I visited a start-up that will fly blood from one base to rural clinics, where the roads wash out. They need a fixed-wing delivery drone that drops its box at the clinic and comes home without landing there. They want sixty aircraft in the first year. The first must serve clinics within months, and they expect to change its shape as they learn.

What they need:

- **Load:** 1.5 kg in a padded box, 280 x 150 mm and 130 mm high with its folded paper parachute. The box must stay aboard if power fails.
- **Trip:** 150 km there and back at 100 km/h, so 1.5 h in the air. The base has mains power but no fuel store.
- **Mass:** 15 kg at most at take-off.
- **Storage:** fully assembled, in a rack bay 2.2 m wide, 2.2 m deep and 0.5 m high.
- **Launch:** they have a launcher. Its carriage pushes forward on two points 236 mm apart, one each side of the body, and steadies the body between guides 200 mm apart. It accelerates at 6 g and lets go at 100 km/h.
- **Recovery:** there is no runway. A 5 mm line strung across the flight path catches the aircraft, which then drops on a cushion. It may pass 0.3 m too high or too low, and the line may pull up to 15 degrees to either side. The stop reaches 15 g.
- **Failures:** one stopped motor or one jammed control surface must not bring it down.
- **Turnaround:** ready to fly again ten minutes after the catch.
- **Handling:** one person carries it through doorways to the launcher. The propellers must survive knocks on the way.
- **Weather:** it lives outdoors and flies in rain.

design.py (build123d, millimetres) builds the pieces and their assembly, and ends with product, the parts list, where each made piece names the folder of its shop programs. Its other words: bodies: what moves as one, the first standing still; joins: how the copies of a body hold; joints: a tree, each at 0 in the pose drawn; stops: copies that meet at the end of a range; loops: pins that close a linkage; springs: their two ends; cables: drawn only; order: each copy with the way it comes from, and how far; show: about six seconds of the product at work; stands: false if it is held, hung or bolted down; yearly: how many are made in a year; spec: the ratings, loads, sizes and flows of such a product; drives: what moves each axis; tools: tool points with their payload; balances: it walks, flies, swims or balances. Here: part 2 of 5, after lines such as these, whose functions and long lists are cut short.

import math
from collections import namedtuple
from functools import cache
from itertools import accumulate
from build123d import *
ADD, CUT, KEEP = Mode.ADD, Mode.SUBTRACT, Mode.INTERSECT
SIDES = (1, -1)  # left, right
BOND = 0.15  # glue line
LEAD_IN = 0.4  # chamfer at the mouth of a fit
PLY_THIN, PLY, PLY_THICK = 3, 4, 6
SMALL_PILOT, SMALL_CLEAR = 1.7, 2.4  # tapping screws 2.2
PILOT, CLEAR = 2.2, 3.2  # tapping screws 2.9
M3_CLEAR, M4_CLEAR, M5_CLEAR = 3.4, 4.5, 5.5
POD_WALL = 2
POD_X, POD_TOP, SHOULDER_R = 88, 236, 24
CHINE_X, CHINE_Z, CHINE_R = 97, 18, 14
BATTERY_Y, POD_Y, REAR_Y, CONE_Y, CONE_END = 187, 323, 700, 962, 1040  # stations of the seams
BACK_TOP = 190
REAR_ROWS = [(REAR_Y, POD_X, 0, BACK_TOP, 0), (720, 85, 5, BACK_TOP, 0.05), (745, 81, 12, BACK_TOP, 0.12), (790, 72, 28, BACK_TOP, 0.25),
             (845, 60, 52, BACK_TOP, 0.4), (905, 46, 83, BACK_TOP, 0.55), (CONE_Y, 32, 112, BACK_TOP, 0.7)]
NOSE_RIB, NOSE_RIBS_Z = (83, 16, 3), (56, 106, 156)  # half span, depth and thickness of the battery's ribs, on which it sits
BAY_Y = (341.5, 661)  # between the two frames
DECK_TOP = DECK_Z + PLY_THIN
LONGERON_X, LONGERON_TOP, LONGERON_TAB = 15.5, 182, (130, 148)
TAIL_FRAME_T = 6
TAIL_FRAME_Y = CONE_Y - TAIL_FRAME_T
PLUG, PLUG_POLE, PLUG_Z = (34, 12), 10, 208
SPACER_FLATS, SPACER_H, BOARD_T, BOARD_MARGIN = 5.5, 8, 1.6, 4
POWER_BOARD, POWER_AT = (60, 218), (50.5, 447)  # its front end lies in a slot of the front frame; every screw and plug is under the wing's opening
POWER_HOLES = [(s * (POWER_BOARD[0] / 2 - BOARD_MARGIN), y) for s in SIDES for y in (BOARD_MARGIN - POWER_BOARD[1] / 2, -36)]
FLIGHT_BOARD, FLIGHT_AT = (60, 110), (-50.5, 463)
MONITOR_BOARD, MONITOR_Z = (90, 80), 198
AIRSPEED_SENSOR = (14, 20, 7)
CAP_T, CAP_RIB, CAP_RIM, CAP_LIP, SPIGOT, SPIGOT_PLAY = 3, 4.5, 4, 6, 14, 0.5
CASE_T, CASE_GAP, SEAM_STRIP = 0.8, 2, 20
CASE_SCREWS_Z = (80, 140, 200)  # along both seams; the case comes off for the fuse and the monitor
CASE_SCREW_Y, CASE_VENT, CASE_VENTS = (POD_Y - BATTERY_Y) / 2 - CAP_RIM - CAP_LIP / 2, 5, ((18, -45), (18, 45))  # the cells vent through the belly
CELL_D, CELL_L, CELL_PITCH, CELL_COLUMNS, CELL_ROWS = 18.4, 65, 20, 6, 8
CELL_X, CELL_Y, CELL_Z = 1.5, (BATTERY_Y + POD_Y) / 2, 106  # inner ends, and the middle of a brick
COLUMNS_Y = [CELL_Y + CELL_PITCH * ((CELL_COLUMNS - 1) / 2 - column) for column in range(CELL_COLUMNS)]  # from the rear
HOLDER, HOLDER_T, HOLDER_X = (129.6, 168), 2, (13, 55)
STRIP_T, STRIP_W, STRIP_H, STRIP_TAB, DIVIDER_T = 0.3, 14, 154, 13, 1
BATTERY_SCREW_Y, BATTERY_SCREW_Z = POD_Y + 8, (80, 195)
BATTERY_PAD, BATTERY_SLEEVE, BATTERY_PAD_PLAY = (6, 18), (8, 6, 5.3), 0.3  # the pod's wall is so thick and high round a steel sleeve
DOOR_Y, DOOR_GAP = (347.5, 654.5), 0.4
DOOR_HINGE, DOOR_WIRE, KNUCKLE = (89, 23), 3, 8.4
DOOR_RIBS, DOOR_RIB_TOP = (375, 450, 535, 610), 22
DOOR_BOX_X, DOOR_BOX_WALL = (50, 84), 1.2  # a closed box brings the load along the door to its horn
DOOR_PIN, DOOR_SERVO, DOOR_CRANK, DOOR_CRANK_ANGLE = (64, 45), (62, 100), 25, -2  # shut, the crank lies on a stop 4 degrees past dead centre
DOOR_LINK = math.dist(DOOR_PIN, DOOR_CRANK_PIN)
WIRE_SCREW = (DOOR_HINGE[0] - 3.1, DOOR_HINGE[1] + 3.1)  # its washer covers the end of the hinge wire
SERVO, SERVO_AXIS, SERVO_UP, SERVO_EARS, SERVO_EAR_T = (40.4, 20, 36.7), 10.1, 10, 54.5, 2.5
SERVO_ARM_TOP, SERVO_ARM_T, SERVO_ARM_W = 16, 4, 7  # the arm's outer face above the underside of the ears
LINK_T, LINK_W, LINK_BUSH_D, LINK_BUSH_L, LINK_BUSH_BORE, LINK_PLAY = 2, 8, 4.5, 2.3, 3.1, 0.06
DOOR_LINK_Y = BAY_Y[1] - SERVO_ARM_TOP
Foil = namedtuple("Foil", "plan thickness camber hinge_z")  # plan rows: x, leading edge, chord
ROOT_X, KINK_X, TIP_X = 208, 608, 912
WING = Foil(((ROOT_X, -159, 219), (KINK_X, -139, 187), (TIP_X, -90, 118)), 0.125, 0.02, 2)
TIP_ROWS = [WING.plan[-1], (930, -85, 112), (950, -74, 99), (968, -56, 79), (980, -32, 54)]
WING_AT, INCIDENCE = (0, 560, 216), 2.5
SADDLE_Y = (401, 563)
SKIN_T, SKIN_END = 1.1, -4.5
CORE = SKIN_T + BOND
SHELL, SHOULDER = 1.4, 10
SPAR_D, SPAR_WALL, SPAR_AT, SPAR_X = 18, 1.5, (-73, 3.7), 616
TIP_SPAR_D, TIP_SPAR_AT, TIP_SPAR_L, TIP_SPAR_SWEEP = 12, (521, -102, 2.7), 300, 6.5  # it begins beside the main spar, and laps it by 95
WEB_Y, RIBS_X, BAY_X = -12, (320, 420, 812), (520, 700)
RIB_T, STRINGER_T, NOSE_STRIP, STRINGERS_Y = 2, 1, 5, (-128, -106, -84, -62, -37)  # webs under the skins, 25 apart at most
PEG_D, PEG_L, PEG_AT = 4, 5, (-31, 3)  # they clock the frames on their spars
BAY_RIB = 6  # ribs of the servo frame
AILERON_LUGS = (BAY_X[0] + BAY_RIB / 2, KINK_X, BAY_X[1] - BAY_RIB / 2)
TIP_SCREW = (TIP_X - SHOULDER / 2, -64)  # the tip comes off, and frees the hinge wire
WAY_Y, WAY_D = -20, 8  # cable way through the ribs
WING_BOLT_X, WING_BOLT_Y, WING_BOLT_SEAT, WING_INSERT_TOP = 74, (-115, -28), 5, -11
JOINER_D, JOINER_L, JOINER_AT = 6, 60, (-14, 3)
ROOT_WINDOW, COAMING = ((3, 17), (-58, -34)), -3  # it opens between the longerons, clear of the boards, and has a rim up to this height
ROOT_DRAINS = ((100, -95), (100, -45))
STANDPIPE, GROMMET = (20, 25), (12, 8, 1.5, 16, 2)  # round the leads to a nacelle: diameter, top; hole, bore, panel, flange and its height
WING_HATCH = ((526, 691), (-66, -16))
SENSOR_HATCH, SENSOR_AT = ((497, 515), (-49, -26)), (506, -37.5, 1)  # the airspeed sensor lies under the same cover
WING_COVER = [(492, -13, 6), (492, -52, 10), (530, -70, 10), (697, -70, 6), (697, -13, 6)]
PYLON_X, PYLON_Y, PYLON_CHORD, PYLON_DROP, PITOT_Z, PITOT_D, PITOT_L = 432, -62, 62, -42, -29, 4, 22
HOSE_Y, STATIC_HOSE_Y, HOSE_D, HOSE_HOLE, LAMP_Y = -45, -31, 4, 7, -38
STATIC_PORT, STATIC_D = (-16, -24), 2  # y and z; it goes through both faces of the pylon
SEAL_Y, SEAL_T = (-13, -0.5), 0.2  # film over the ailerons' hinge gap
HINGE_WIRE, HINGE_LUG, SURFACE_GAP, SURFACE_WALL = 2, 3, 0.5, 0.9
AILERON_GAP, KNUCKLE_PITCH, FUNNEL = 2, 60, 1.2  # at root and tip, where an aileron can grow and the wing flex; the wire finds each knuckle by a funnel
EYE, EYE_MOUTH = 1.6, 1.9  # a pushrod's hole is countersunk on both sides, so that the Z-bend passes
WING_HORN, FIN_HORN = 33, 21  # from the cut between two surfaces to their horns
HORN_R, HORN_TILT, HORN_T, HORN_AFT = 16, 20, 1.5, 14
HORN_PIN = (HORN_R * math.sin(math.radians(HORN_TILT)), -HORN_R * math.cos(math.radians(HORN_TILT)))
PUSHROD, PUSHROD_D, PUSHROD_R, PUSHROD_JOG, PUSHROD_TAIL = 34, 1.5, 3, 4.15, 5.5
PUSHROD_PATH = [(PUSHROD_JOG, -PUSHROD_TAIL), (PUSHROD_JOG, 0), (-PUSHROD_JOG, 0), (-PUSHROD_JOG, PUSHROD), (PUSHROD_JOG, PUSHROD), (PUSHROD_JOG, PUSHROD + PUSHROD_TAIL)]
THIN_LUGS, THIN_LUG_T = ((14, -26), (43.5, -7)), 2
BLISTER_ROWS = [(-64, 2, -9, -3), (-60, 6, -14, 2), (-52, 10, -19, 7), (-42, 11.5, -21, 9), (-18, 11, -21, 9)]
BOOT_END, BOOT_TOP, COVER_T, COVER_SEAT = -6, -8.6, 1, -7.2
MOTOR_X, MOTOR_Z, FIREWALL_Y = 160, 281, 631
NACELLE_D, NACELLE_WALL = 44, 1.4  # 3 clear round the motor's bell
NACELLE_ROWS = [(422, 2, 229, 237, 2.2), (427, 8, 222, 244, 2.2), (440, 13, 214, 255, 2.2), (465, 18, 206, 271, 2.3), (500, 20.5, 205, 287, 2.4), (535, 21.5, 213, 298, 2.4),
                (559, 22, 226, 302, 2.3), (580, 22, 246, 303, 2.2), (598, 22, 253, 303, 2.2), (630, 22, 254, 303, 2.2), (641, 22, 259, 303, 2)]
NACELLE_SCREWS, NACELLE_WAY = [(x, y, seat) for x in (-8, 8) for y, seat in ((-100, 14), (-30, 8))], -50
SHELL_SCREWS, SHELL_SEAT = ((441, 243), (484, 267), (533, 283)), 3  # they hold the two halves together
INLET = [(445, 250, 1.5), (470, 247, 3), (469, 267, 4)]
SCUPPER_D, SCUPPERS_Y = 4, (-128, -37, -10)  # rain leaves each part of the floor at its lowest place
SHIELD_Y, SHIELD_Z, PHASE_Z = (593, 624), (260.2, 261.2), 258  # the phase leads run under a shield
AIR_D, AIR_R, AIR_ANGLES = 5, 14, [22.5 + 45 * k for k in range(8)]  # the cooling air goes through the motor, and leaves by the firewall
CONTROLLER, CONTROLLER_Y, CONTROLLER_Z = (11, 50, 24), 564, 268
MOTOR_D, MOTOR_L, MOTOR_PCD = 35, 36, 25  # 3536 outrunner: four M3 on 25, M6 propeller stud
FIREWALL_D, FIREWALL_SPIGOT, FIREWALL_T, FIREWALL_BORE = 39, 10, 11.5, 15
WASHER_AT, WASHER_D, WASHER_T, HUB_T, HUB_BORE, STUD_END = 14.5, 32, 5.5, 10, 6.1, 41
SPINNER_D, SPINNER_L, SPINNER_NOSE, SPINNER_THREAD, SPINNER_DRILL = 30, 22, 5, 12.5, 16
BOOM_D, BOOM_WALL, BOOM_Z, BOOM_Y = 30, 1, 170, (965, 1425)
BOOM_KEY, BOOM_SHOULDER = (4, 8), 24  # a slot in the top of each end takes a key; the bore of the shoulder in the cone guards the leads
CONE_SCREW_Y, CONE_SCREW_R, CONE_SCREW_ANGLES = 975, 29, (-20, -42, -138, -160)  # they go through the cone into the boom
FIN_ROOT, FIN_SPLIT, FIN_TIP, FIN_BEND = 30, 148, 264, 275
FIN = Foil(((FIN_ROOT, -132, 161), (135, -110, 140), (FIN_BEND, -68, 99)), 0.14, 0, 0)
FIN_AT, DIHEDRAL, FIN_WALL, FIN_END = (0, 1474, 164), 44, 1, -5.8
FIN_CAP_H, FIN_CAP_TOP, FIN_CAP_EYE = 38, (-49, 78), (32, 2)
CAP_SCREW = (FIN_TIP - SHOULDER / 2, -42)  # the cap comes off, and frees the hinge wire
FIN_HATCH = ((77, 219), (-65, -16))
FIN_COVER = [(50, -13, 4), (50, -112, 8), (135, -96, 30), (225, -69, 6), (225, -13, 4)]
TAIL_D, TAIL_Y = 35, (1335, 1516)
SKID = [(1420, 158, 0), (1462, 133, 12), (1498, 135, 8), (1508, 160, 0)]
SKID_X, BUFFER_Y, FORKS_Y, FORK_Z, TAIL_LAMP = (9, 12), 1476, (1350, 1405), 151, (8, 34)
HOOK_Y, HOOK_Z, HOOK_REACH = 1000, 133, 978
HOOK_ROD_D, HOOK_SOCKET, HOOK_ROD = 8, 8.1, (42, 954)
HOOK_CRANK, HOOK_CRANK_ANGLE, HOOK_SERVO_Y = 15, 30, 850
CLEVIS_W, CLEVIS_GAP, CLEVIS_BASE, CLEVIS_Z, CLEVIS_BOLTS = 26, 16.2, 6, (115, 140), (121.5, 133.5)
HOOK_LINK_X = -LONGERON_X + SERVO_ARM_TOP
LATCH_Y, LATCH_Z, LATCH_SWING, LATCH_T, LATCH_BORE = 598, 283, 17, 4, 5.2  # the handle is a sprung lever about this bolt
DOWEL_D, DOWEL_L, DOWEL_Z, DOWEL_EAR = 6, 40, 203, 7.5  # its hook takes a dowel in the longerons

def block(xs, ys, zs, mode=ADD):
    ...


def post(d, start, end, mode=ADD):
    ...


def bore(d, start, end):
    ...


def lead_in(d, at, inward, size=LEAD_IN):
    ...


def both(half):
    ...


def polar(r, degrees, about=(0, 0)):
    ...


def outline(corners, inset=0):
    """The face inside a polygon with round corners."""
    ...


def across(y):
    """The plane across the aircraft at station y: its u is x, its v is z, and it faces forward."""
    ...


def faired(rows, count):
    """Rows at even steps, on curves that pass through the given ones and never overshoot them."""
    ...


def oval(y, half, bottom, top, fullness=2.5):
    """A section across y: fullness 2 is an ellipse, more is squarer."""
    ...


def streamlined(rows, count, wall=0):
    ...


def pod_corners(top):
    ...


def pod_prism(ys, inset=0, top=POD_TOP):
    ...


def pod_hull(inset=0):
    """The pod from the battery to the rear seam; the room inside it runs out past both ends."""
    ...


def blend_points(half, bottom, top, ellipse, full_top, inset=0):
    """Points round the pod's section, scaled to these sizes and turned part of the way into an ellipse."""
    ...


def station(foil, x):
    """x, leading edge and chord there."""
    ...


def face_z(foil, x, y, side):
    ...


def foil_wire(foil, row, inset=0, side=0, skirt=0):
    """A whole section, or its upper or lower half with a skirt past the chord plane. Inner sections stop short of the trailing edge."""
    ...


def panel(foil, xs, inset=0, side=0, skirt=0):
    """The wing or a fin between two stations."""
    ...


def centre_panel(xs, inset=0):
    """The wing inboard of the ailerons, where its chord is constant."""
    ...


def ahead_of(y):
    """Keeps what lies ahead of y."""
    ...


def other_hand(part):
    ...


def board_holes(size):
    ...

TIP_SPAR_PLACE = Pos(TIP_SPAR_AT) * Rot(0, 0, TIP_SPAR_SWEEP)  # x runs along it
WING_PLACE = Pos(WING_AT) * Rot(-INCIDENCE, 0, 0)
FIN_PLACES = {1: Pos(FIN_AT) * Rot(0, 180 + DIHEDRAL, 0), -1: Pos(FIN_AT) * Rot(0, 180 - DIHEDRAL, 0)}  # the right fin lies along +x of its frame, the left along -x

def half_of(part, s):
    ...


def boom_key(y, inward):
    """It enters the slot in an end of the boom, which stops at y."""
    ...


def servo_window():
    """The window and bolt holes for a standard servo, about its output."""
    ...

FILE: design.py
def make_longeron():
    """Drawn in the aircraft's y and z. It lies on the deck, and deepens behind the bay to carry the hook's servo and load."""
    aft, window = BAY_Y[1] + PLY, servo_window()
    low, high = LONGERON_TAB
    with BuildPart() as longeron:
        with BuildSketch():
            add(outline([(BAY_Y[0] - PLY, DECK_TOP, 0), (aft, DECK_TOP, 0), (aft, 95, 0), (860, 105, 0), (TAIL_FRAME_Y, low - 2, 0), (TAIL_FRAME_Y, low, 0), (CONE_Y - 0.5, low, 0),
                         (CONE_Y - 0.5, high, 0), (TAIL_FRAME_Y, high, 0), (TAIL_FRAME_Y, 172, 0), (860, LONGERON_TOP, 0), (BAY_Y[0] - PLY, LONGERON_TOP, 0)]))
            with Locations((LATCH_Y, DOWEL_Z)):  # an ear for the dowel on which the guard latches
                Circle(DOWEL_EAR)
                Polygon((-12, LONGERON_TOP - DOWEL_Z), (12, LONGERON_TOP - DOWEL_Z), polar(DOWEL_EAR, 12), polar(DOWEL_EAR, 168), align=None)
                Circle(DOWEL_D / 2 + 0.05, mode=CUT)
            with Locations((HOOK_SERVO_Y, HOOK_Z)):
                add(window, mode=CUT)
                with Locations((SERVO_AXIS - SERVO[0] / 2, -SERVO[1])):
                    Rectangle(SERVO[0] + 0.5, 2 * SERVO[1], mode=CUT)  # the servo comes out downward, through the hatch
            with Locations((705, 140), (770, 140)):
                RectangleRounded(48, 50, 14, mode=CUT)
            with Locations((912, 148)):
                SlotOverall(50, 22, mode=CUT)
        extrude(amount=PLY)
    return longeron.part


def make_tail_frame():
    _, half, bottom, top, ellipse = REAR_ROWS[-1]
    gap = POD_WALL + 2 * BOND
    points, run = blend_points(half - gap, bottom + gap + 0.2, top - gap, ellipse, BACK_TOP, POD_WALL)
    with BuildPart() as frame:
        with BuildSketch():
            add(Face(Wire([Edge.make_spline(points, periodic=True, parameters=run)])))
            with Locations((0, BOOM_Z)):
                Circle(BOOM_D / 2 + 0.1, mode=CUT)
                Rectangle(4 * half, BOOM_D, align=(Align.CENTER, Align.MIN), mode=CUT)  # a saddle, so that the shell slides over it
            with Locations(*[(s * (LONGERON_X + PLY / 2), sum(LONGERON_TAB) / 2) for s in SIDES]):
                Rectangle(PLY + 0.3, LONGERON_TAB[1] - LONGERON_TAB[0] + 0.2, mode=CUT)
            with Locations((HOOK_LINK_X + LINK_T / 2, HOOK_Z + HOOK_CRANK + 1)):
                Rectangle(6, 2 * LINK_W, mode=CUT)  # the hook's link passes under the boom
            with Locations(*[(0, z) for z in CLEVIS_BOLTS]):
                Circle(2, mode=CUT)  # tapped M4
        extrude(amount=TAIL_FRAME_T)
    return frame.part


# ======================================================================== belly doors

@cache
def make_door_left():
    x, z = DOOR_HINGE
    with BuildPart() as ribs:
        for y in DOOR_RIBS:
            block((2, x), (y - 1, y + 1), (0, DOOR_RIB_TOP))
        block((DOOR_GAP, DOOR_GAP + 2), DOOR_Y, (0, 8))  # lip along the free edge
        block((x - 5, x), DOOR_Y, (0, z))
        block(DOOR_BOX_X, DOOR_Y, (0, DOOR_RIB_TOP))
        block((DOOR_BOX_X[0] + DOOR_BOX_WALL, DOOR_BOX_X[1]), DOOR_Y, (0, DOOR_RIB_TOP - DOOR_BOX_WALL), CUT)
        with BuildSketch(across(DOOR_LINK_Y)):
            add(outline([(DOOR_PIN[0] - 22, 0, 0), (x, 0, 0), (x, z, 0), (DOOR_PIN[0] - 2, DOOR_PIN[1] + 11, 5)]))
        extrude(amount=-SERVO_ARM_T)  # horn
        bore(6, (DOOR_PIN[0] - 4, DOOR_LINK_Y, DOOR_RIB_TOP - 6), (DOOR_PIN[0] - 4, DOOR_Y[1], DOOR_RIB_TOP - 6))  # the powder is blown out through here
        add(pod_prism(DOOR_Y, POD_WALL / 2), mode=KEEP)
    with BuildPart() as door:
        add(pod_prism(DOOR_Y))
        add(pod_prism(DOOR_Y, POD_WALL), mode=CUT)
        block((DOOR_GAP, x + 3), DOOR_Y, (-1, z - 2.7), KEEP)
        add(ribs.part)
        post(KNUCKLE, (x, DOOR_Y[0], z), (x, DOOR_Y[1], z))
        bore(DOOR_WIRE + 0.4, (x, DOOR_Y[0], z), (x, DOOR_Y[1], z))
        for start, end in zip(DOOR_RIBS, DOOR_RIBS[1:]):
            block((x - 6, x), (start + 10, end - 10), (z - 1.2, z + 6), CUT)  # the bore is open between its knuckles, for the powder
        bore(4, (DOOR_PIN[0], DOOR_LINK_Y, DOOR_PIN[1]), (DOOR_PIN[0], DOOR_LINK_Y + SERVO_ARM_T, DOOR_PIN[1]))  # heat-set insert
    return door.part


def make_door_right():
    return other_hand(make_door_left())


def round_bar(d, length, bore_d=0):
    with BuildPart() as bar:
        with BuildSketch():
            Circle(d / 2)
            if bore_d:
                Circle(bore_d / 2, mode=CUT)
        extrude(amount=length)
    return bar.part


def make_door_wire():
    """It lies captive between the bay frame and a washer on the front frame."""
    return round_bar(DOOR_WIRE, BAY_Y[1] - BAY_Y[0] + PLY - 0.5)


def flat_link(length):
    with BuildPart() as link:
        with BuildSketch():
            with Locations((length / 2, 0)):
                SlotCenterToCenter(length, LINK_W)
            with Locations((0, 0), (length, 0)):
                Circle((LINK_BUSH_D + LINK_PLAY) / 2, mode=CUT)
        extrude(amount=LINK_T)
    return link.part


def make_door_link():
    return flat_link(DOOR_LINK)


def make_link_bush():
    return round_bar(LINK_BUSH_D, LINK_BUSH_L, LINK_BUSH_BORE)


# ======================================================================== battery

def battery_cap():
    """An end wall at y = 0 with its rim, and toward +y the lip for the case and the grooves for the holders."""
    with BuildPart() as cap:
        add(pod_prism((0, CAP_RIM)))
        add(pod_prism((CAP_RIM, CAP_RIM + CAP_LIP), CASE_T + BOND))
        add(pod_prism((CAP_T, CAP_RIM + CAP_LIP), CASE_T + BOND + POD_WALL), mode=CUT)
        for x, t in [(0, DIVIDER_T), *((s * x, HOLDER_T) for s in SIDES for x in HOLDER_X)]:
            block((x - t / 2 - 2.1, x + t / 2 + 2.1), (CAP_T, CAP_T + CAP_RIB), (CELL_Z - HOLDER[1] / 2 - 2, CELL_Z + HOLDER[1] / 2 + 2))
            block((x - t / 2 - 0.1, x + t / 2 + 0.1), (CAP_T, CAP_T + CAP_RIB), (CELL_Z - HOLDER[1] / 2 - 0.1, CELL_Z + HOLDER[1] / 2 + 0.1), CUT)
        for s in SIDES:
            x, y = s * (MONITOR_BOARD[0] / 2 - BOARD_MARGIN), CELL_Y - BATTERY_Y - MONITOR_BOARD[1] / 2 + BOARD_MARGIN
            block((x - 3.5, x + 3.5), (CAP_T, y + 3.5), (MONITOR_Z - 8, MONITOR_Z))  # brackets for the monitor board
            bore(PILOT, (x, y, MONITOR_Z - 8), (x, y, MONITOR_Z))
            for z in CASE_SCREWS_Z:
                y = CAP_RIM + CAP_LIP / 2
                block((s * (POD_X - 8), s * (POD_X - CASE_T - 0.02)), (CAP_T, CAP_RIM + CAP_LIP), (z - 3.5, z + 3.5))
                bore(SMALL_PILOT, (s * (POD_X - 9), y, z), (s * POD_X, y, z))
    return cap.part


def make_battery_front_cap():
    half, depth, t = NOSE_RIB
    with BuildPart() as cap:
        add(battery_cap())
        with BuildSketch(*[Plane.XY.offset(z) for z in NOSE_RIBS_Z]):
            Polygon((-half, 0), (-40, -depth), (40, -depth), (half, 0), align=None)
        extrude(amount=t / 2, both=True)  # ribs: the cells bear on this wall at capture
    return cap.part


def make_battery_rear_cap():
    """Its spigot has a lead-in all round, and four ways that run on the pod's pads."""
    lip, seat, half = POD_WALL + SPIGOT_PLAY, POD_X - BATTERY_PAD[0] - BATTERY_PAD_PLAY, BATTERY_PAD[1] / 2 + SPIGOT_PLAY
    with BuildPart() as cap:
        add(battery_cap())
        add(Solid.make_loft([across(y) * outline(pod_corners(POD_TOP), inset).outer_wire() for y, inset in ((-SPIGOT, lip + 1), (3 - SPIGOT, lip), (0, lip))], ruled=True))
        add(pod_prism((-SPIGOT, 0), lip + POD_WALL), mode=CUT)
        for s in SIDES:
            for z in BATTERY_SCREW_Z:
                block((s * (seat - 9), s * (POD_X - lip - 1.5)), (-SPIGOT, 0), (z - half - 2, z + half + 2))
                with BuildSketch(Plane.XY.offset(z)):
                    add(outline([(s * seat, 0, 0), (s * seat, 1.5 - SPIGOT, 0), (s * (seat - 1), -SPIGOT, 0), (s * POD_X, -SPIGOT, 0), (s * POD_X, 0, 0)]))
                extrude(amount=half, both=True, mode=CUT)
                bore(6, (s * (seat - 10), POD_Y - BATTERY_SCREW_Y, z), (s * POD_X, POD_Y - BATTERY_SCREW_Y, z))  # heat-set inserts
            block((s * (WIRE_SCREW[0] - 8), s * CHINE_X), (-SPIGOT, 4 - SPIGOT), (WIRE_SCREW[1] - 8, WIRE_SCREW[1] + 8), CUT)  # for the screws at the doors' wires
        block(both(PLUG[0] / 2 + 0.15), (-1, CAP_T + 1), (PLUG_Z - PLUG[1] / 2 - 0.15, PLUG_Z + PLUG[1] / 2 + 0.15), CUT)
    return cap.part


def make_battery_case():
    ys = both((POD_Y - BATTERY_Y) / 2 - CAP_RIM - 0.1)
    with BuildPart() as case:
        add(pod_prism(ys))
        add(pod_prism(ys, CASE_T), mode=CUT)
        split(bisect_by=Plane.YZ.offset(CASE_GAP))
        for y in both(CASE_SCREW_Y):
            for z in CASE_SCREWS_Z:
                bore(SMALL_CLEAR, (POD_X - 2, y, z), (POD_X + 1, y, z))
        for x, y in CASE_VENTS:
            bore(CASE_VENT, (x, y, -1), (x, y, 2))
    return case.part


def flat_plate(width, height, thickness, radius):
    with BuildPart() as plate:
        with BuildSketch():
            RectangleRounded(width, height, radius)
        extrude(amount=thickness)
    return plate.part


def make_seam_strip():
    return flat_plate(SEAM_STRIP, POD_Y - BATTERY_Y - 2 * (CAP_RIM + CAP_LIP) - 0.4, CASE_T, 1)


def make_cell_holder():
    with BuildPart() as holder:
        with BuildSketch():
            RectangleRounded(*HOLDER, 1)
            with GridLocations(CELL_PITCH, CELL_PITCH, CELL_COLUMNS, CELL_ROWS):
                Circle(CELL_D / 2 + 0.1, mode=CUT)
        extrude(amount=HOLDER_T)
    return holder.part


def make_cell_divider():
    """Its ears stand between the tabs of the two bricks."""
    with BuildPart() as divider:
        with BuildSketch():
            RectangleRounded(*HOLDER, 1)
            with Locations(*[(y - CELL_Y, HOLDER[1] / 2) for y in (COLUMNS_Y[0], COLUMNS_Y[-1])]):
                RectangleRounded(STRIP_W + 6, 20, 3)
        extrude(amount=DIVIDER_T)
    return divider.part


def make_series_strip():
    with BuildPart() as strip:
        with BuildSketch():
            RectangleRounded(CELL_PITCH + STRIP_W, STRIP_H, 3)
            with GridLocations(0, CELL_PITCH, 1, CELL_ROWS - 1):
                Circle(3, mode=CUT)
        extrude(amount=STRIP_T)
    return strip.part


def make_end_strip():
    """Its tab stands above the cells and takes the lead."""
    return flat_plate(STRIP_W, STRIP_H + STRIP_TAB, STRIP_T, 3)


# ======================================================================== boards

def bare_board(size, holes):
    with BuildPart() as board:
        with BuildSketch():
            RectangleRounded(*size, 3)
            with Locations(*holes):
                Circle(CLEAR / 2, mode=CUT)
        extrude(amount=BOARD_T)
    return board.part


def make_power_board():
    return bare_board(POWER_BOARD, POWER_HOLES)


def make_flight_computer():
    return bare_board(FLIGHT_BOARD, board_holes(FLIGHT_BOARD))


def make_battery_monitor():
    return bare_board(MONITOR_BOARD, board_holes(MONITOR_BOARD))


# ======================================================================== wing

@cache
def make_wing_root_left():
    back = WING_PLACE.inverse()
    lead = WING.plan[0][1]
    with BuildPart() as hump:  # the pod's back, carried on over the wing
        add(pod_hull())
        block((0, POD_X - 0.5), (SADDLE_Y[0] + 0.2, SADDLE_Y[1] - 30), (226, 260), KEEP)
    with BuildPart() as hump_room:
        add(pod_hull(SHELL))
        block((3, POD_X - 22), (SADDLE_Y[0] + 0.2 + SHELL, SADDLE_Y[0] + 60), (227.5, 260), KEEP)
    with BuildPart() as room:
        add(centre_panel((3, ROOT_X - 3), SHELL))
        add(back * hump_room.part)
        block((0, POD_X + 0.3 + SHELL), (SADDLE_Y[1] - WING_AT[1] - 3, 80), (-20, 30), CUT)
        block((ROOT_X - 10, ROOT_X), (-6, 6), (-20, 30), CUT)  # block for the hinge wire
        block((0, JOINER_L / 2 + 2), (JOINER_AT[0] - 5, JOINER_AT[0] + 5), (-20, 30), CUT)
        block((WING_BOLT_X - 1.5, WING_BOLT_X + 1.5), (WING_BOLT_Y[0], SPAR_AT[0] + 14), (-20, 40), CUT)  # the spar bears on this rib
        block((0, ROOT_WINDOW[0][1] + SHELL), (ROOT_WINDOW[1][0] - SHELL, ROOT_WINDOW[1][1] + SHELL), (-20, COAMING), CUT)
        for y in WING_BOLT_Y:
            bore(15, (WING_BOLT_X, y, -20), (WING_BOLT_X, y, 40))
        for x, y, _ in NACELLE_SCREWS:
            bore(10, (MOTOR_X + x, y, -20), (MOTOR_X + x, y, 40))
    with BuildPart() as shoulder:  # the skins lie on it
        add(panel(WING, (ROOT_X - 1, ROOT_X + SHOULDER), CORE + 0.02))
        ahead_of(WEB_Y + PLY_THIN)
        block((ROOT_X, ROOT_X + SHOULDER), (lead + 25, SPAR_AT[0] - 14), (-5, 10), CUT)
    with BuildPart() as root:
        add(centre_panel((0, ROOT_X)))
        add(back * hump.part)
        add(Solid.make_loft([Plane.YZ.offset(x) * Pos(lead + aft, 0.5) * Wire.make_ellipse(a, b) for x, aft, a, b in ((POD_X + 0.3, 7, 18, 6), (POD_X + 34, 9, 7, 3.5))]))  # fillet at the leading edge
        add(shoulder.part)
        post(STANDPIPE[0], (MOTOR_X, NACELLE_WAY, 10), (MOTOR_X, NACELLE_WAY, STANDPIPE[1]))
        add(room.part, mode=CUT)
        block((-1, POD_X + 0.3), (SADDLE_Y[1] - WING_AT[1] - 0.8, 80), (-20, 30), CUT)  # the pod's back fills this notch
        block((-1, POD_X + 0.3), (lead - 5, lead + 0.5), (-20, 3), CUT)
        block(*ROOT_WINDOW, (-20, 0), CUT)
        bore(SPAR_D + 0.2, (-1, *SPAR_AT), (ROOT_X + SHOULDER + 1, *SPAR_AT))
        bore(JOINER_D + 0.2, (-1, *JOINER_AT), (JOINER_L / 2 + 3, *JOINER_AT))
        bore(HINGE_WIRE + 0.2, (ROOT_X - 8.2, 0, WING.hinge_z), (ROOT_X + 1, 0, WING.hinge_z))
        bore(WAY_D, (ROOT_X - 4, WAY_Y, WING.hinge_z), (ROOT_X + SHOULDER + 1, WAY_Y, WING.hinge_z))
        lead_in(HINGE_WIRE + 0.2, (ROOT_X, 0, WING.hinge_z), (-1, 0, 0), FUNNEL)
        bore(PEG_D + 0.2, (ROOT_X + SHOULDER - PEG_L - 0.5, *PEG_AT), (ROOT_X + SHOULDER + 1, *PEG_AT))
        bore(GROMMET[3] + 1, (MOTOR_X, NACELLE_WAY, 5), (MOTOR_X, NACELLE_WAY, STANDPIPE[1] - GROMMET[2]))
        bore(GROMMET[0], (MOTOR_X, NACELLE_WAY, 5), (MOTOR_X, NACELLE_WAY, STANDPIPE[1]))
        for x, y in ROOT_DRAINS:
            bore(3, (x, y, -20), (x, y, 0))
        for y in WING_BOLT_Y:
            bore(M5_CLEAR, (WING_BOLT_X, y, -20), (WING_BOLT_X, y, 40))
            bore(10.6, (WING_BOLT_X, y, WING_BOLT_SEAT), (WING_BOLT_X, y, 40))
        for x, y, seat in NACELLE_SCREWS:
            bore(CLEAR, (MOTOR_X + x, y, -20), (MOTOR_X + x, y, 40))
            bore(6.4, (MOTOR_X + x, y, -20), (MOTOR_X + x, y, seat))
    return root.part


def make_wing_root_right():
    return other_hand(make_wing_root_left())


@cache
def wing_skin(side):
    with BuildPart() as skin:
        add(panel(WING, (ROOT_X + 0.1, TIP_X - 0.1), 0, side))
        add(panel(WING, (ROOT_X - 2, TIP_X + 2), SKIN_T, side, 2), mode=CUT)
        ahead_of(SKIN_END)
        split(bisect_by=Plane.XY.offset(0.6 * side * BOND), keep=Keep.TOP if side > 0 else Keep.BOTTOM)
        if side < 0:
            with BuildSketch():
                for hatch in (WING_HATCH, SENSOR_HATCH):
                    with Locations((sum(hatch[0]) / 2, sum(hatch[1]) / 2)):
                        RectangleRounded(*(b - a for a, b in hatch), 3)
                with Locations((PYLON_X, HOSE_Y), (PYLON_X, STATIC_HOSE_Y)):
                    Circle(HOSE_HOLE / 2)
                with Locations(TIP_SCREW):
                    Circle(SMALL_CLEAR / 2)
            extrude(amount=-20, mode=CUT)
    return skin.part


def make_upper_skin_left():
    return wing_skin(1)


def make_upper_skin_right():
    return other_hand(wing_skin(1))


def make_lower_skin_left():
    return wing_skin(-1)


def make_lower_skin_right():
    return other_hand(wing_skin(-1))


def make_main_spar():
    return round_bar(SPAR_D, 2 * SPAR_X, SPAR_D - 2 * SPAR_WALL)


def make_tip_spar():
    return round_bar(TIP_SPAR_D, TIP_SPAR_L, TIP_SPAR_D - 2)


def make_root_joiner():
    return round_bar(JOINER_D, JOINER_L, JOINER_D - 2)


def frame_edges(xs, rear):
    """What the three frames of a wing share: the strip on which both skins lap at the leading edge, and the rear web."""
    stations = [xs[0], *([KINK_X] if xs[0] < KINK_X < xs[1] else []), xs[1]]
    with BuildSketch() as strip:
        add(outline([(xs[1], -170, 0), (xs[0], -170, 0), *((x, station(WING, x)[1] + CORE + NOSE_STRIP, 0) for x in stations)]))
    extrude(strip.sketch, amount=20, both=True)
    block(xs, (WEB_Y, WEB_Y + rear), (-20, 20))


def stringers_at_tip_spar(xs):
    with BuildSketch() as webs:
        with Locations(TIP_SPAR_PLACE * Pos(0, 0, -TIP_SPAR_AT[2])):
            with GridLocations(0, TIP_SPAR_D + 3, 1, 2):
                Rectangle(2 * TIP_X, STRINGER_T)
        with Locations((sum(xs) / 2, 0)):
            Rectangle(xs[1] - xs[0], TIP_X, mode=KEEP)
    extrude(webs.sketch, amount=20, both=True)


def tip_spar_bore():
    with Locations(TIP_SPAR_PLACE):
        bore(TIP_SPAR_D + 0.2, (-3, 0, 0), (TIP_SPAR_L + 1, 0, 0))

def peg(x, heading):
    with BuildPart(Plane((x, *PEG_AT), z_dir=(*polar(1, heading), 0))) as pin:
        with Locations((0, 0, (PEG_L - 1) / 2)):
            Cylinder(PEG_D / 2, PEG_L + 1)
        chamfer(pin.edges().filter_by(GeomType.CIRCLE).sort_by(Axis.X)[-(heading == 0)], LEAD_IN)
    return pin.part


@cache
def make_inner_frame_left():
    """Ribs and webs in one. It slides on the main spar, and stops on the root's shoulder."""
    xs, (sensor_x, sensor_y) = (ROOT_X + SHOULDER + 0.1, BAY_X[0] - 0.1), SENSOR_HATCH
    pegs = [peg(xs[0], 180), peg(xs[1], 0)]
    with BuildPart() as frame:
        frame_edges(xs, RIB_T)
        for x in (xs[0], *RIBS_X[:2], xs[1] - RIB_T):
            block((x, x + RIB_T), (-160, WEB_Y), (-20, 20))
        for y in STRINGERS_Y:
            block(xs, (y - STRINGER_T / 2, y + STRINGER_T / 2), (-20, 20))
        block((sensor_x[0] - 2, xs[1]), sensor_y, (SENSOR_AT[2] + AIRSPEED_SENSOR[2], 20))  # seat for the sensor
        block(sensor_x, sensor_y, (-20, SENSOR_AT[2] + AIRSPEED_SENSOR[2]), CUT)
        add(panel(WING, (xs[0] - 1, xs[1] + 1), CORE), mode=KEEP)
        add(pegs)
        bore(SPAR_D + 0.2, (xs[0] - 1, *SPAR_AT), (xs[1] + 1, *SPAR_AT))
        bore(WAY_D, (xs[0] - 1, WAY_Y, WING.hinge_z + 0.5), (xs[1] + 1, WAY_Y, WING.hinge_z + 0.5))
    return frame.part


def make_inner_frame_right():
    return other_hand(make_inner_frame_left())


@cache
def make_outer_frame_left():
    """Ribs and webs in one. It slides on the tip spar, and stops on the servo frame."""
    xs, y = (BAY_X[1] + 0.1, TIP_X - SHOULDER - 0.5), STRINGERS_Y[-1]
    pin = peg(xs[0], 180 + TIP_SPAR_SWEEP)
    with BuildPart() as frame:
        frame_edges(xs, RIB_T)
        for x in (xs[0], RIBS_X[2], xs[1] - RIB_T):
            block((x, x + RIB_T), (-160, WEB_Y), (-20, 20))
        stringers_at_tip_spar(xs)
        block((xs[0], RIBS_X[2]), (y - STRINGER_T / 2, y + STRINGER_T / 2), (-20, 20))
        add(panel(WING, (xs[0] - 1, xs[1] + 1), CORE), mode=KEEP)
        add(pin)
        tip_spar_bore()
        bore(4, (xs[0] - 1, WAY_Y, WING.hinge_z + 0.5), (RIBS_X[2] + RIB_T + 1, WAY_Y, WING.hinge_z + 0.5))
        bore(6.5, (xs[1] - RIB_T - 1, LAMP_Y, WING.hinge_z), (xs[1] + 1, LAMP_Y, WING.hinge_z))
    return frame.part


def make_outer_frame_right():
    return other_hand(make_outer_frame_left())


def gap_seal(xs):
    return flat_plate(xs[1] - xs[0] - 4, SEAL_Y[1] - SEAL_Y[0], SEAL_T, 1)


def make_inner_gap_seal():
    return gap_seal((ROOT_X, KINK_X))


def make_outer_gap_seal():
    return gap_seal((KINK_X, TIP_X))


def servo_screws(cut, horn):
    """x and y of the screws of the two thin servos that lie face to face at a cut between two surfaces."""
    return [(cut + s * (horn + x), y - PUSHROD) for s in (-1, 1) for x, y in THIN_LUGS]


def cover_screws(cut, horn):
    return [(cut - horn - 45, -54), (cut, -30), (cut + horn + 45, -54)]


def servo_posts(foil, cut, horn):
    for x, y in servo_screws(cut, horn):
        post(6, (x, y, foil.hinge_z + THIN_LUG_T / 2), (x, y, 20))
    for x, y in cover_screws(cut, horn):
        post(6, (x, y, foil.hinge_z + COVER_SEAT + 2), (x, y, 20))


def servo_pilots(foil, cut, horn):
    for x, y in servo_screws(cut, horn):
        bore(SMALL_PILOT, (x, y, foil.hinge_z), (x, y, foil.hinge_z + 6.1))
    for x, y in cover_screws(cut, horn):
        bore(7.6, (x, y, -20), (x, y, foil.hinge_z + COVER_SEAT + 2))
        bore(SMALL_PILOT, (x, y, -20), (x, y, foil.hinge_z + 1))


def hinge_lug(foil, x, start):
    with BuildSketch(Plane.YZ.offset(x)) as lug:
        with Locations((start / 2, foil.hinge_z)):
            SlotCenterToCenter(-start, 6)
    extrude(lug.sketch, amount=HINGE_LUG / 2, both=True)


@cache
def make_servo_frame_left():
    """Both spars go through its first two ribs, and pass the outer wing's moment from one to the other."""
    with BuildPart() as frame:
        frame_edges(BAY_X, PLY_THIN)
        for x in AILERON_LUGS:
            block((x - BAY_RIB / 2, x + BAY_RIB / 2), (-160, WEB_Y), (-20, 20))  # ribs
        stringers_at_tip_spar(BAY_X)
        block(BAY_X, (-63, -37), (WING.hinge_z + 6.5, 20))  # roof over the servos
        servo_posts(WING, KINK_X, WING_HORN)
        add(panel(WING, (BAY_X[0] - 1, BAY_X[1] + 1), CORE), mode=KEEP)
        for x in AILERON_LUGS:
            hinge_lug(WING, x, WEB_Y)
        servo_pilots(WING, KINK_X, WING_HORN)
        bore(SPAR_D + 0.2, (BAY_X[0] - 1, *SPAR_AT), (SPAR_X + 1, *SPAR_AT))
        tip_spar_bore()
        with Locations(Location((BAY_X[0], *PEG_AT)), Location((BAY_X[1], *PEG_AT), 180 + TIP_SPAR_SWEEP)):
            bore(PEG_D + 0.2, (-1, 0, 0), (BAY_RIB + 1, 0, 0))
        bore(WAY_D - 1, (BAY_X[0] - 1, WAY_Y, WING.hinge_z + 0.5), (BAY_X[1] + 1, WAY_Y, WING.hinge_z + 0.5))
        bore(HINGE_WIRE + 0.2, (BAY_X[0], 0, WING.hinge_z), (BAY_X[1], 0, WING.hinge_z))
        for x in AILERON_LUGS:
            lead_in(HINGE_WIRE + 0.2, (x + HINGE_LUG / 2, 0, WING.hinge_z), (-1, 0, 0), FUNNEL / 2)
    return frame.part


def make_servo_frame_right():
    return other_hand(make_servo_frame_left())


def servo_cover(foil, corners, cut, horn):
    xs = (corners[0][0] - 2, corners[-1][0] + 2)
    with BuildPart() as blisters:
        with Locations(*[(cut + s * horn, 0, foil.hinge_z) for s in SIDES]):
            add(streamlined(BLISTER_ROWS, 9))
        split(bisect_by=Plane.XY.offset(foil.hinge_z - 4), keep=Keep.BOTTOM)
    with BuildPart() as rooms:
        with Locations(*[(cut + s * horn, 0, foil.hinge_z) for s in SIDES]):
            add(streamlined([*BLISTER_ROWS[:-1], (BLISTER_ROWS[-1][0] + 0.1, *BLISTER_ROWS[-1][1:])], 9, COVER_T))
    with BuildPart() as cover:
        with BuildSketch():
            add(outline(corners))
        extrude(amount=-30)
        add(panel(foil, xs, -COVER_T - 0.1), mode=KEEP)
        add(blisters.part)
        add(panel(foil, xs, -0.1), mode=CUT)
        add(rooms.part, mode=CUT)
        for s in SIDES:
            block((cut + s * horn - 6, cut + s * horn + 6), (BLISTER_ROWS[-1][0] - 1, 0), (foil.hinge_z - 12, 0), CUT)  # it lifts off past the pushrods
        for x, y in cover_screws(cut, horn):
            post(7, (x, y, min(face_z(foil, x, y, -1) - 0.6, foil.hinge_z + COVER_SEAT)), (x, y, foil.hinge_z + COVER_SEAT + 2))
            bore(SMALL_CLEAR, (x, y, -20), (x, y, 5))
            bore(4.6, (x, y, -20), (x, y, foil.hinge_z + COVER_SEAT))
    return cover.part


@cache
def make_wing_cover_left():
    return servo_cover(WING, WING_COVER, KINK_X, WING_HORN)


def make_wing_cover_right():
    return other_hand(make_wing_cover_left())


def make_link_boot():
    y, half, bottom, top = BLISTER_ROWS[-1]
    with BuildPart() as boot:
        add(Solid.make_loft([oval(y + 0.05, half, bottom, top), oval(BOOT_END, half - 3.5, bottom + 0.3, top)]))
        add(Solid.make_loft([oval(y, half - 1, bottom + 1, top - 1), oval(BOOT_END + 0.1, half - 4.4, bottom + 1.2, top - 1)]), mode=CUT)
        split(bisect_by=Plane.XY.offset(BOOT_TOP), keep=Keep.BOTTOM)
    return boot.part


def surface_wire(foil, x, inset):
    """The section of an aileron or ruddervator: a round nose, and flat faces to the trailing edge."""
    _, lead, chord = station(foil, x)
    top, bottom = face_z(foil, x, 0, 1), face_z(foil, x, 0, -1)
    middle, r, edge = (top + bottom) / 2, (top - bottom) / 2, lead + chord
    y = edge * (1 - (inset + 0.6) / r) if inset else edge
    tail = middle * (1 - y / edge)
    points = [(x, 0, middle - r + inset), (x, y, tail - 0.5), (x, y, tail + 0.5), (x, 0, middle + r - inset)]
    return Wire([Edge.make_three_point_arc(points[-1], (x, inset - r, middle), points[0]), *(Edge.make_line(a, b) for a, b in zip(points, points[1:]))])


def control_surface(foil, start, end, horn_x, lugs=(), gaps=(SURFACE_GAP, SURFACE_GAP)):
    """The hinge wire comes in from the outer end."""
    start, end, notch = start + gaps[0], end - gaps[1], HINGE_LUG / 2 + SURFACE_GAP
    count = round((end - start) / KNUCKLE_PITCH)
    between = [start + (end - start) * k / count for k in range(1, count)]
    knuckles = [((start - 2, start + 6), 2.6), ((end - 6, end + 2), 2.6), ((horn_x - 3, horn_x + 3), 80), *(((x - notch - 4, x + notch + 4), 5.5) for x in lugs),
                *(((x - 1.5, x + 1.5), 2.6) for x in between if all(abs(x - other) > 14 for other in (horn_x, *lugs)))]
    with BuildPart() as room:  # open at both ends
        add(Solid.make_loft([surface_wire(foil, x, SURFACE_WALL) for x in (start - 1, end + 1)], ruled=True))
        for xs, aft in knuckles:
            block(xs, (-20, aft), (-20, 20), CUT)  # leaves the knuckles and the horn's block
    with BuildPart() as surface:
        add(Solid.make_loft([surface_wire(foil, x, 0) for x in (start, end)], ruled=True))
        add(room.part, mode=CUT)
        bore(HINGE_WIRE + 0.3, (start - 1, 0, foil.hinge_z), (end + 1, 0, foil.hinge_z))
        block((horn_x - HORN_T / 2 - 0.05, horn_x + HORN_T / 2 + 0.05), (-20, HORN_AFT + 0.05), (-20, 20), CUT)
        for x in lugs:
            block((x - notch, x + notch), (-20, 3.5), (-20, 20), CUT)
        for x in [*(min(xs[1], end) for xs, _ in knuckles), *(x - notch for x in lugs)]:
            lead_in(HINGE_WIRE + 0.3, (x, 0, foil.hinge_z), (-1, 0, 0), FUNNEL)
    return surface.part


DIAGONAL = Rot(0, 0, 45)  # the long inner ailerons lie on the diagonal of the printer's room


def on_diagonal(part):
    with BuildPart() as turned:
        add(part.transformed((0, 0, 45)))
    return turned.part


@cache
def inner_aileron():
    return control_surface(WING, ROOT_X, KINK_X - HINGE_LUG / 2, KINK_X - WING_HORN, AILERON_LUGS[:1], (AILERON_GAP, SURFACE_GAP))


def make_inner_aileron_left():
    return on_diagonal(inner_aileron())


def make_inner_aileron_right():
    return on_diagonal(other_hand(inner_aileron()))


@cache
def make_outer_aileron_left():
    return control_surface(WING, KINK_X + HINGE_LUG / 2, TIP_X, KINK_X + WING_HORN, AILERON_LUGS[-1:], (SURFACE_GAP, AILERON_GAP))


def make_outer_aileron_right():
    return other_hand(make_outer_aileron_left())


def make_aileron_wire():
    return round_bar(HINGE_WIRE, TIP_X - ROOT_X + 16)


def make_control_horn():
    """Drawn in the surface's y and z, about the hinge line."""
    with BuildPart() as horn:
        with BuildSketch():
            add(outline([(-4, 3.5, 3), (HORN_PIN[0] - 1.5, HORN_PIN[1] - 6.5, 2.8), (HORN_AFT, -6, 2), (HORN_AFT, 2, 1), (6, 6.5, 1)]))
            Circle(HINGE_WIRE / 2 + 0.2, mode=CUT)
            with Locations(HORN_PIN):
                Circle(EYE / 2, mode=CUT)
        extrude(amount=HORN_T)
        for z, inward in ((0, 1), (HORN_T, -1)):
            lead_in(EYE, (*HORN_PIN, z), (0, 0, inward), (EYE_MOUTH - EYE) / 2)
    return horn.part


def bent_wire(corners):
    with BuildPart() as wire:
        with BuildLine():
            FilletPolyline(*corners, radius=PUSHROD_R)
        with BuildSketch(Plane(corners[0], z_dir=Vector(corners[1]) - Vector(corners[0]))):
            Circle(PUSHROD_D / 2)
        sweep()
    return wire.part


def make_pushrod():
    """A wire with a Z-bend at each end, from the servo's arm at the origin."""
    return bent_wire(PUSHROD_PATH)


def straight_spigot(foil, x, inset):
    """It keeps the section at x, so that it can be drawn out of a tapered skin."""
    return Solid.extrude(Face(foil_wire(foil, (x + 1, *station(foil, x)[1:]), inset)), (-SHOULDER - 1, 0, 0))


@cache
def make_wing_tip_left():
    rows = faired(TIP_ROWS, 8)
    with BuildPart() as spigot:
        add(straight_spigot(WING, TIP_X, CORE))
        ahead_of(WEB_Y + PLY_THIN)
    with BuildPart() as room:
        add(Solid.make_loft([foil_wire(WING, row, 1.1) for row in rows[:-2]]))
        block((TIP_X + 5, rows[-1][0]), (-100, -6), (-20, 20), KEEP)
    with BuildPart() as tip:
        add(Solid.make_loft([foil_wire(WING, row) for row in rows]))
        add(spigot.part)
        add(room.part, mode=CUT)
        for y in (LAMP_Y, LAMP_Y - 15):  # for the lamp, and for the powder
            bore(6, (TIP_X - SHOULDER - 1, y, WING.hinge_z), (TIP_X + 6, y, WING.hinge_z))
        bore(HINGE_WIRE + 0.2, (TIP_X - 1, 0, WING.hinge_z), (TIP_X + 8.2, 0, WING.hinge_z))
        bore(SMALL_PILOT, (*TIP_SCREW, -20), (*TIP_SCREW, 20))
    return tip.part


def make_wing_tip_right():
    return other_hand(make_wing_tip_left())


@cache
def make_pitot_pylon_left():
    blade = Foil((), 0.17, 0, 0)
    upright = Pos(PYLON_X, 0, 0) * Rot(0, 90, 0)
    with BuildPart() as pylon:
        add(upright * Solid.make_loft([foil_wire(blade, row) for row in ((0, PYLON_Y - 4, PYLON_CHORD), (-PITOT_Z + 4, PYLON_Y + 2, PYLON_CHORD - 6), (-PYLON_DROP, PYLON_Y + 18, PYLON_CHORD - 22))], ruled=True))
        post(PITOT_D + 3, (PYLON_X, PYLON_Y - 3, PITOT_Z), (PYLON_X, HOSE_Y, PITOT_Z))
        add(panel(WING, (PYLON_X - 20, PYLON_X + 20), -0.1), mode=CUT)
        bore(PITOT_D + 0.1, (PYLON_X, PYLON_Y - 4, PITOT_Z), (PYLON_X, HOSE_Y, PITOT_Z))
        bore(HOSE_D + 0.2, (PYLON_X, HOSE_Y, PITOT_Z - 6), (PYLON_X, HOSE_Y, 0))
        bore(1, (PYLON_X - 6, HOSE_Y, PITOT_Z - 5), (PYLON_X, HOSE_Y, PITOT_Z - 5))  # it drains the probe's sump
        bore(STATIC_D, (PYLON_X - 6, *STATIC_PORT), (PYLON_X + 6, *STATIC_PORT))
        bore(STATIC_D - 0.4, (PYLON_X, *STATIC_PORT), (PYLON_X, STATIC_HOSE_Y, STATIC_PORT[1] + 6))
        bore(HOSE_D + 0.2, (PYLON_X, STATIC_HOSE_Y, STATIC_PORT[1] + 4), (PYLON_X, STATIC_HOSE_Y, 0))
    return pylon.part


def make_pitot_pylon_right():
    return other_hand(make_pitot_pylon_left())


def make_pitot_tube():
    return round_bar(PITOT_D, PITOT_L, PITOT_D - 1)


# ======================================================================== nacelles

@cache
def nacelle():
    end, radial = NACELLE_ROWS[-1][0], FIREWALL_Y + FIREWALL_SPIGOT / 2
    with BuildPart() as room:
        add(streamlined(NACELLE_ROWS, 24, NACELLE_WALL))
        ahead_of(FIREWALL_Y + 0.5)
        block(both(NACELLE_D), SHIELD_Y, SHIELD_Z, CUT)
        block(both(NACELLE_D), (CONTROLLER_Y - 22, CONTROLLER_Y + 10), (CONTROLLER_Z - 2, CONTROLLER_Z), CUT)  # shelf for the controller
        with Locations(WING_PLACE):
            for _, y, seat in NACELLE_SCREWS[:2]:
                block(both(NACELLE_D), (y - 4, y + 4), (0, seat + 15), CUT)  # bridges for the screws
        for y, z in SHELL_SCREWS:
            bore(7.4, (-NACELLE_D, y, z), (NACELLE_D, y, z))
    with BuildPart() as shell:
        add(streamlined(NACELLE_ROWS, 24))
        add(room.part, mode=CUT)
        with Locations(WING_PLACE):
            add(centre_panel(both(NACELLE_D)), mode=CUT)
            block(both(NACELLE_D), (-150, 10), (-40, 2), CUT)
            for x, y, seat in NACELLE_SCREWS:
                bore(PILOT, (x, y, 0), (x, y, seat + 14))
            for y in SCUPPERS_Y:
                bore(SCUPPER_D, *((x, y, face_z(WING, ROOT_X, y, 1) + 0.5) for x in both(NACELLE_D)))
        bore(FIREWALL_D + 0.1, (0, FIREWALL_Y - 0.3, MOTOR_Z), (0, end + 1, MOTOR_Z))  # the halves are drawn on to the firewall
        for s in SIDES:
            with BuildSketch(Plane.YZ.offset(s * 5)):
                add(outline(INLET))
            extrude(amount=s * NACELLE_D, mode=CUT)  # cooling air comes in here
        for y, z in SHELL_SCREWS:
            bore(SMALL_PILOT, (-7.5, y, z), (0, y, z))
            bore(SMALL_CLEAR, (0, y, z), (NACELLE_D, y, z))
            bore(4.6, (SHELL_SEAT, y, z), (NACELLE_D, y, z))
        for angle in range(45, 360, 90):
            (x0, z0), (x1, z1), (x2, z2) = (polar(r, angle, (0, MOTOR_Z)) for r in (15, NACELLE_D / 2 - 0.2, NACELLE_D))
            bore(M3_CLEAR, (x0, radial, z0), (x2, radial, z2))
            bore(5.9, (x1, radial, z1), (x2, radial, z2))
    return shell.part


def make_nacelle_left_half():
    return half_of(nacelle(), 1)


def make_nacelle_right_half():
    return half_of(nacelle(), -1)


def make_firewall():
    with BuildPart() as wall:
        with BuildSketch(Plane.XZ):
            Polygon((FIREWALL_BORE / 2, 0), (FIREWALL_D / 2 - 0.5, 0), (FIREWALL_D / 2, 0.5), (FIREWALL_D / 2, FIREWALL_SPIGOT), (NACELLE_D / 2, FIREWALL_SPIGOT),
                    (NACELLE_D / 2, FIREWALL_T), (FIREWALL_BORE / 2, FIREWALL_T), align=None)
        revolve()
        with PolarLocations(MOTOR_PCD / 2, 4):
            Hole(M3_CLEAR / 2)
        with Locations(*[polar(AIR_R, angle) for angle in AIR_ANGLES]):
            Hole(AIR_D / 2)
        for angle in range(45, 360, 90):
            bore(3, (0, 0, FIREWALL_SPIGOT / 2), (*polar(NACELLE_D, angle), FIREWALL_SPIGOT / 2))  # tapped M3
    return wall.part


def make_drive_washer():
    with BuildPart() as washer:
        with BuildSketch(Plane.XZ):
            Polygon((HUB_BORE / 2, 0), (WASHER_D / 2, 0), (WASHER_D / 2, WASHER_T - 1), (WASHER_D / 2 - 1, WASHER_T), (HUB_BORE / 2, WASHER_T), align=None)
        revolve()
    return washer.part


def spinner_profile():
    """Radius and height of the base, of the start of the flank and of its middle, of the round nose's start, middle and tip."""
    centre = (0, SPINNER_L - SPINNER_NOSE)
    return [(SPINNER_D / 2, 0), (SPINNER_D / 2, 2), (11.6, 12.6), polar(SPINNER_NOSE, 55, centre), polar(SPINNER_NOSE, 72, centre), (0, SPINNER_L)]


def make_spinner():
    base, start, flank, nose, middle, tip = spinner_profile()
    with BuildPart() as spinner:
        with BuildSketch(Plane.XZ):
            with BuildLine():
                Polyline(tip, (0, SPINNER_DRILL + 1.5), (2.5, SPINNER_DRILL), (2.5, SPINNER_THREAD), (3, SPINNER_THREAD), (3, 0), base, start)  # tapped M6
                ThreePointArc(start, flank, nose)
                ThreePointArc(nose, middle, tip)
            make_face()
        revolve()
        bore(2.5, (-SPINNER_D, 0, SPINNER_DRILL - 1.5), (SPINNER_D, 0, SPINNER_DRILL - 1.5))  # for a tommy bar
    return spinner.part


# ======================================================================== boom and tail

def boom_screws():
    """Where the cone's screws enter the boom, in its own frame: z runs aft from its front end, and y is up."""
    return [(*polar(BOOM_D / 2, angle), CONE_SCREW_Y - BOOM_Y[0]) for angle in CONE_SCREW_ANGLES]


def make_boom():
    (w, depth), length = BOOM_KEY, BOOM_Y[1] - BOOM_Y[0]
    with BuildPart() as boom:
        add(round_bar(BOOM_D, length, BOOM_D - 2 * BOOM_WALL))
        with BuildSketch(Plane.XZ):
            with Locations((0, 0), (0, length)):
                SlotOverall(2 * depth, w, rotation=90)
        extrude(amount=-BOOM_D, mode=CUT)
        for x, y, z in boom_screws():
            bore(PILOT, (1.1 * x, 1.1 * y, z), (0.7 * x, 0.7 * y, z))
    return boom.part


def make_tail_root():
    r, (front, back) = TAIL_D / 2, TAIL_Y
    with BuildPart() as spigot:
        add(panel(FIN, (FIN_ROOT - 1, FIN_ROOT + SHOULDER), FIN_WALL + BOND))
        ahead_of(FIN_END - FIN_WALL - 0.5)
    with BuildPart() as stub:
        add(panel(FIN, (12, FIN_ROOT)))
        add(spigot.part)
        block((FIN_ROOT - 4, FIN_ROOT + SHOULDER), (-108, -36), both(4.8), CUT)
        bore(HINGE_WIRE + 0.2, (FIN_ROOT - 8.2, 0, 0), (FIN_ROOT + 1, 0, 0))
    stubs = [FIN_PLACES[1] * stub.part, FIN_PLACES[-1] * other_hand(stub.part)]
    with BuildPart() as root:
        with BuildSketch(Plane.XY.offset(BOOM_Z)):
            add(outline([(0, front, 0), (r - 1.5, front, 0), (r, front + 12, 20), (r, back - 14, 40), (r - 6, back, 4), (0, back, 0)]))
        revolve(axis=Axis((0, 0, BOOM_Z), (0, 1, 0)))
        add(stubs)
        for s in SIDES:  # the stowed hook lies between the two skids
            with BuildSketch(Plane.YZ.offset(s * SKID_X[0])):
                add(outline(SKID))
            extrude(amount=s * (SKID_X[1] - SKID_X[0]))
        post(11, (0, BUFFER_Y, HOOK_Z + HOOK_ROD_D / 2 + 3.1), (0, BUFFER_Y, BOOM_Z - 10))
        for y in FORKS_Y:
            block(both(7.5), (y - 2.5, y + 2.5), (FORK_Z - 5, BOOM_Z - 10))
            bore(PUSHROD_D + 0.1, (-8, y, FORK_Z), (8, y, FORK_Z))  # the fork is bedded in this groove
            block(both(8), (y - 0.8, y + 0.8), (FORK_Z - 6, FORK_Z), CUT)
        bore(BOOM_D + 0.2, (0, front - 1, BOOM_Z), (0, BOOM_Y[1], BOOM_Z))
        bore(BOOM_D - 2, (0, front, BOOM_Z), (0, back - 14, BOOM_Z))
        lead_in(BOOM_D + 0.2, (0, front, BOOM_Z), (0, 1, 0))
        boom_key(BOOM_Y[1], -1)
        for s in SIDES:
            with Locations(FIN_PLACES[s]):
                bore(6, (s * 8, WAY_Y - 4, 0), (s * (FIN_ROOT + SHOULDER), WAY_Y - 4, 0))  # for the servos' leads
        bore(TAIL_LAMP[0] + 0.2, (0, front, BOOM_Z - 4), (0, back + 1, BOOM_Z - 4))
    return root.part


@cache
def make_fin_right():
    with BuildPart() as room:
        add(panel(FIN, (FIN_ROOT - 1, FIN_TIP + 1), FIN_WALL))
        ahead_of(FIN_END - FIN_WALL)
    with BuildPart() as ribs:
        for x in (FIN_HATCH[0][0] - 3, FIN_SPLIT, FIN_HATCH[0][1] + 3):
            block((x - 0.6, x + 0.6), (-140, FIN_END - 0.5), both(20))
        servo_posts(FIN, FIN_SPLIT, FIN_HORN)
        add(panel(FIN, (FIN_ROOT, FIN_TIP), FIN_WALL / 2), mode=KEEP)
        bore(6, (FIN_ROOT, WAY_Y, 0), (FIN_TIP, WAY_Y, 0))
    with BuildPart() as fin:
        add(panel(FIN, (FIN_ROOT + 0.1, FIN_TIP)))
        ahead_of(FIN_END)
        add(room.part, mode=CUT)
        block(*FIN_HATCH, (-20, 0), CUT)
        add(ribs.part)
        for x in (FIN_SPLIT, FIN_TIP - HINGE_LUG / 2):
            hinge_lug(FIN, x, FIN_END + 2.2)
        servo_pilots(FIN, FIN_SPLIT, FIN_HORN)
        bore(HINGE_WIRE + 0.2, (FIN_ROOT, 0, 0), (FIN_TIP + 1, 0, 0))
        bore(SMALL_CLEAR, (*CAP_SCREW, -20), (*CAP_SCREW, 0))
    return fin.part


def make_fin_left():
    return other_hand(make_fin_right())


@cache
def make_fin_cap_right():
    """It turns the fin's tip upright."""
    turn = 90 - DIHEDRAL
    slim = FIN._replace(thickness=0.08)

    def sections(inset):
        return [foil_wire(FIN, station(FIN, FIN_TIP + 0.1 - inset), inset),
                Pos(FIN_BEND, 0, 0) * Rot(0, turn / 2, 0) * foil_wire(FIN, (0, *FIN.plan[-1][1:]), inset),
                Pos(FIN_BEND, 0, 0) * Rot(0, turn, 0) * foil_wire(slim, (FIN_CAP_H - 2 * inset, FIN_CAP_TOP[0], FIN_CAP_TOP[1]), inset)]

    with BuildPart() as room:
        add(Solid.make_loft(sections(SURFACE_WALL), ruled=True))
        block((FIN_TIP + 2, FIN_BEND + 17), (-100, -5), (-21, 20), KEEP)
    with BuildPart() as spigot:
        add(straight_spigot(FIN, FIN_TIP, FIN_WALL + BOND))
        ahead_of(FIN_END - FIN_WALL - 0.5)
    with BuildPart() as cap:
        add(Solid.make_loft(sections(0), ruled=True))
        add(spigot.part)
        add(room.part, mode=CUT)
        for ys in ((CAP_SCREW[1] - 20, CAP_SCREW[1] - 5), (CAP_SCREW[1] + 5, CAP_SCREW[1] + 28)):
            block((FIN_TIP - SHOULDER, FIN_TIP + 3), ys, both(2.4), CUT)  # the powder leaves here
        bore(SMALL_PILOT, (*CAP_SCREW, -20), (*CAP_SCREW, 20))
        with Locations(Pos(FIN_BEND, 0, 0) * Rot(0, turn, 0)):
            bore(3, (*FIN_CAP_EYE, -6), (*FIN_CAP_EYE, 6))
    return cap.part


def make_fin_cap_left():
    return other_hand(make_fin_cap_right())


@cache
def make_fin_cover_right():
    return servo_cover(FIN, FIN_COVER, FIN_SPLIT, FIN_HORN)


def make_fin_cover_left():
    return other_hand(make_fin_cover_right())


@cache
def make_inner_ruddervator_right():
    return control_surface(FIN, FIN_ROOT, FIN_SPLIT - HINGE_LUG / 2, FIN_SPLIT - FIN_HORN)


def make_inner_ruddervator_left():
    return other_hand(make_inner_ruddervator_right())


@cache
def make_outer_ruddervator_right():
    return control_surface(FIN, FIN_SPLIT + HINGE_LUG / 2, FIN_TIP - HINGE_LUG, FIN_SPLIT + FIN_HORN)


def make_outer_ruddervator_left():
    return other_hand(make_outer_ruddervator_right())


def make_ruddervator_wire():
    return round_bar(HINGE_WIRE, FIN_TIP - FIN_ROOT + 8)


# ======================================================================== tailhook

def clevis_profile():
    return [(CONE_Y, CLEVIS_Z[0], 0), (985, CLEVIS_Z[0] + 2, 10), (HOOK_Y + 9, HOOK_Z - 8, 7), (HOOK_Y + 9, CLEVIS_Z[1], 6), (CONE_Y, CLEVIS_Z[1], 0)]
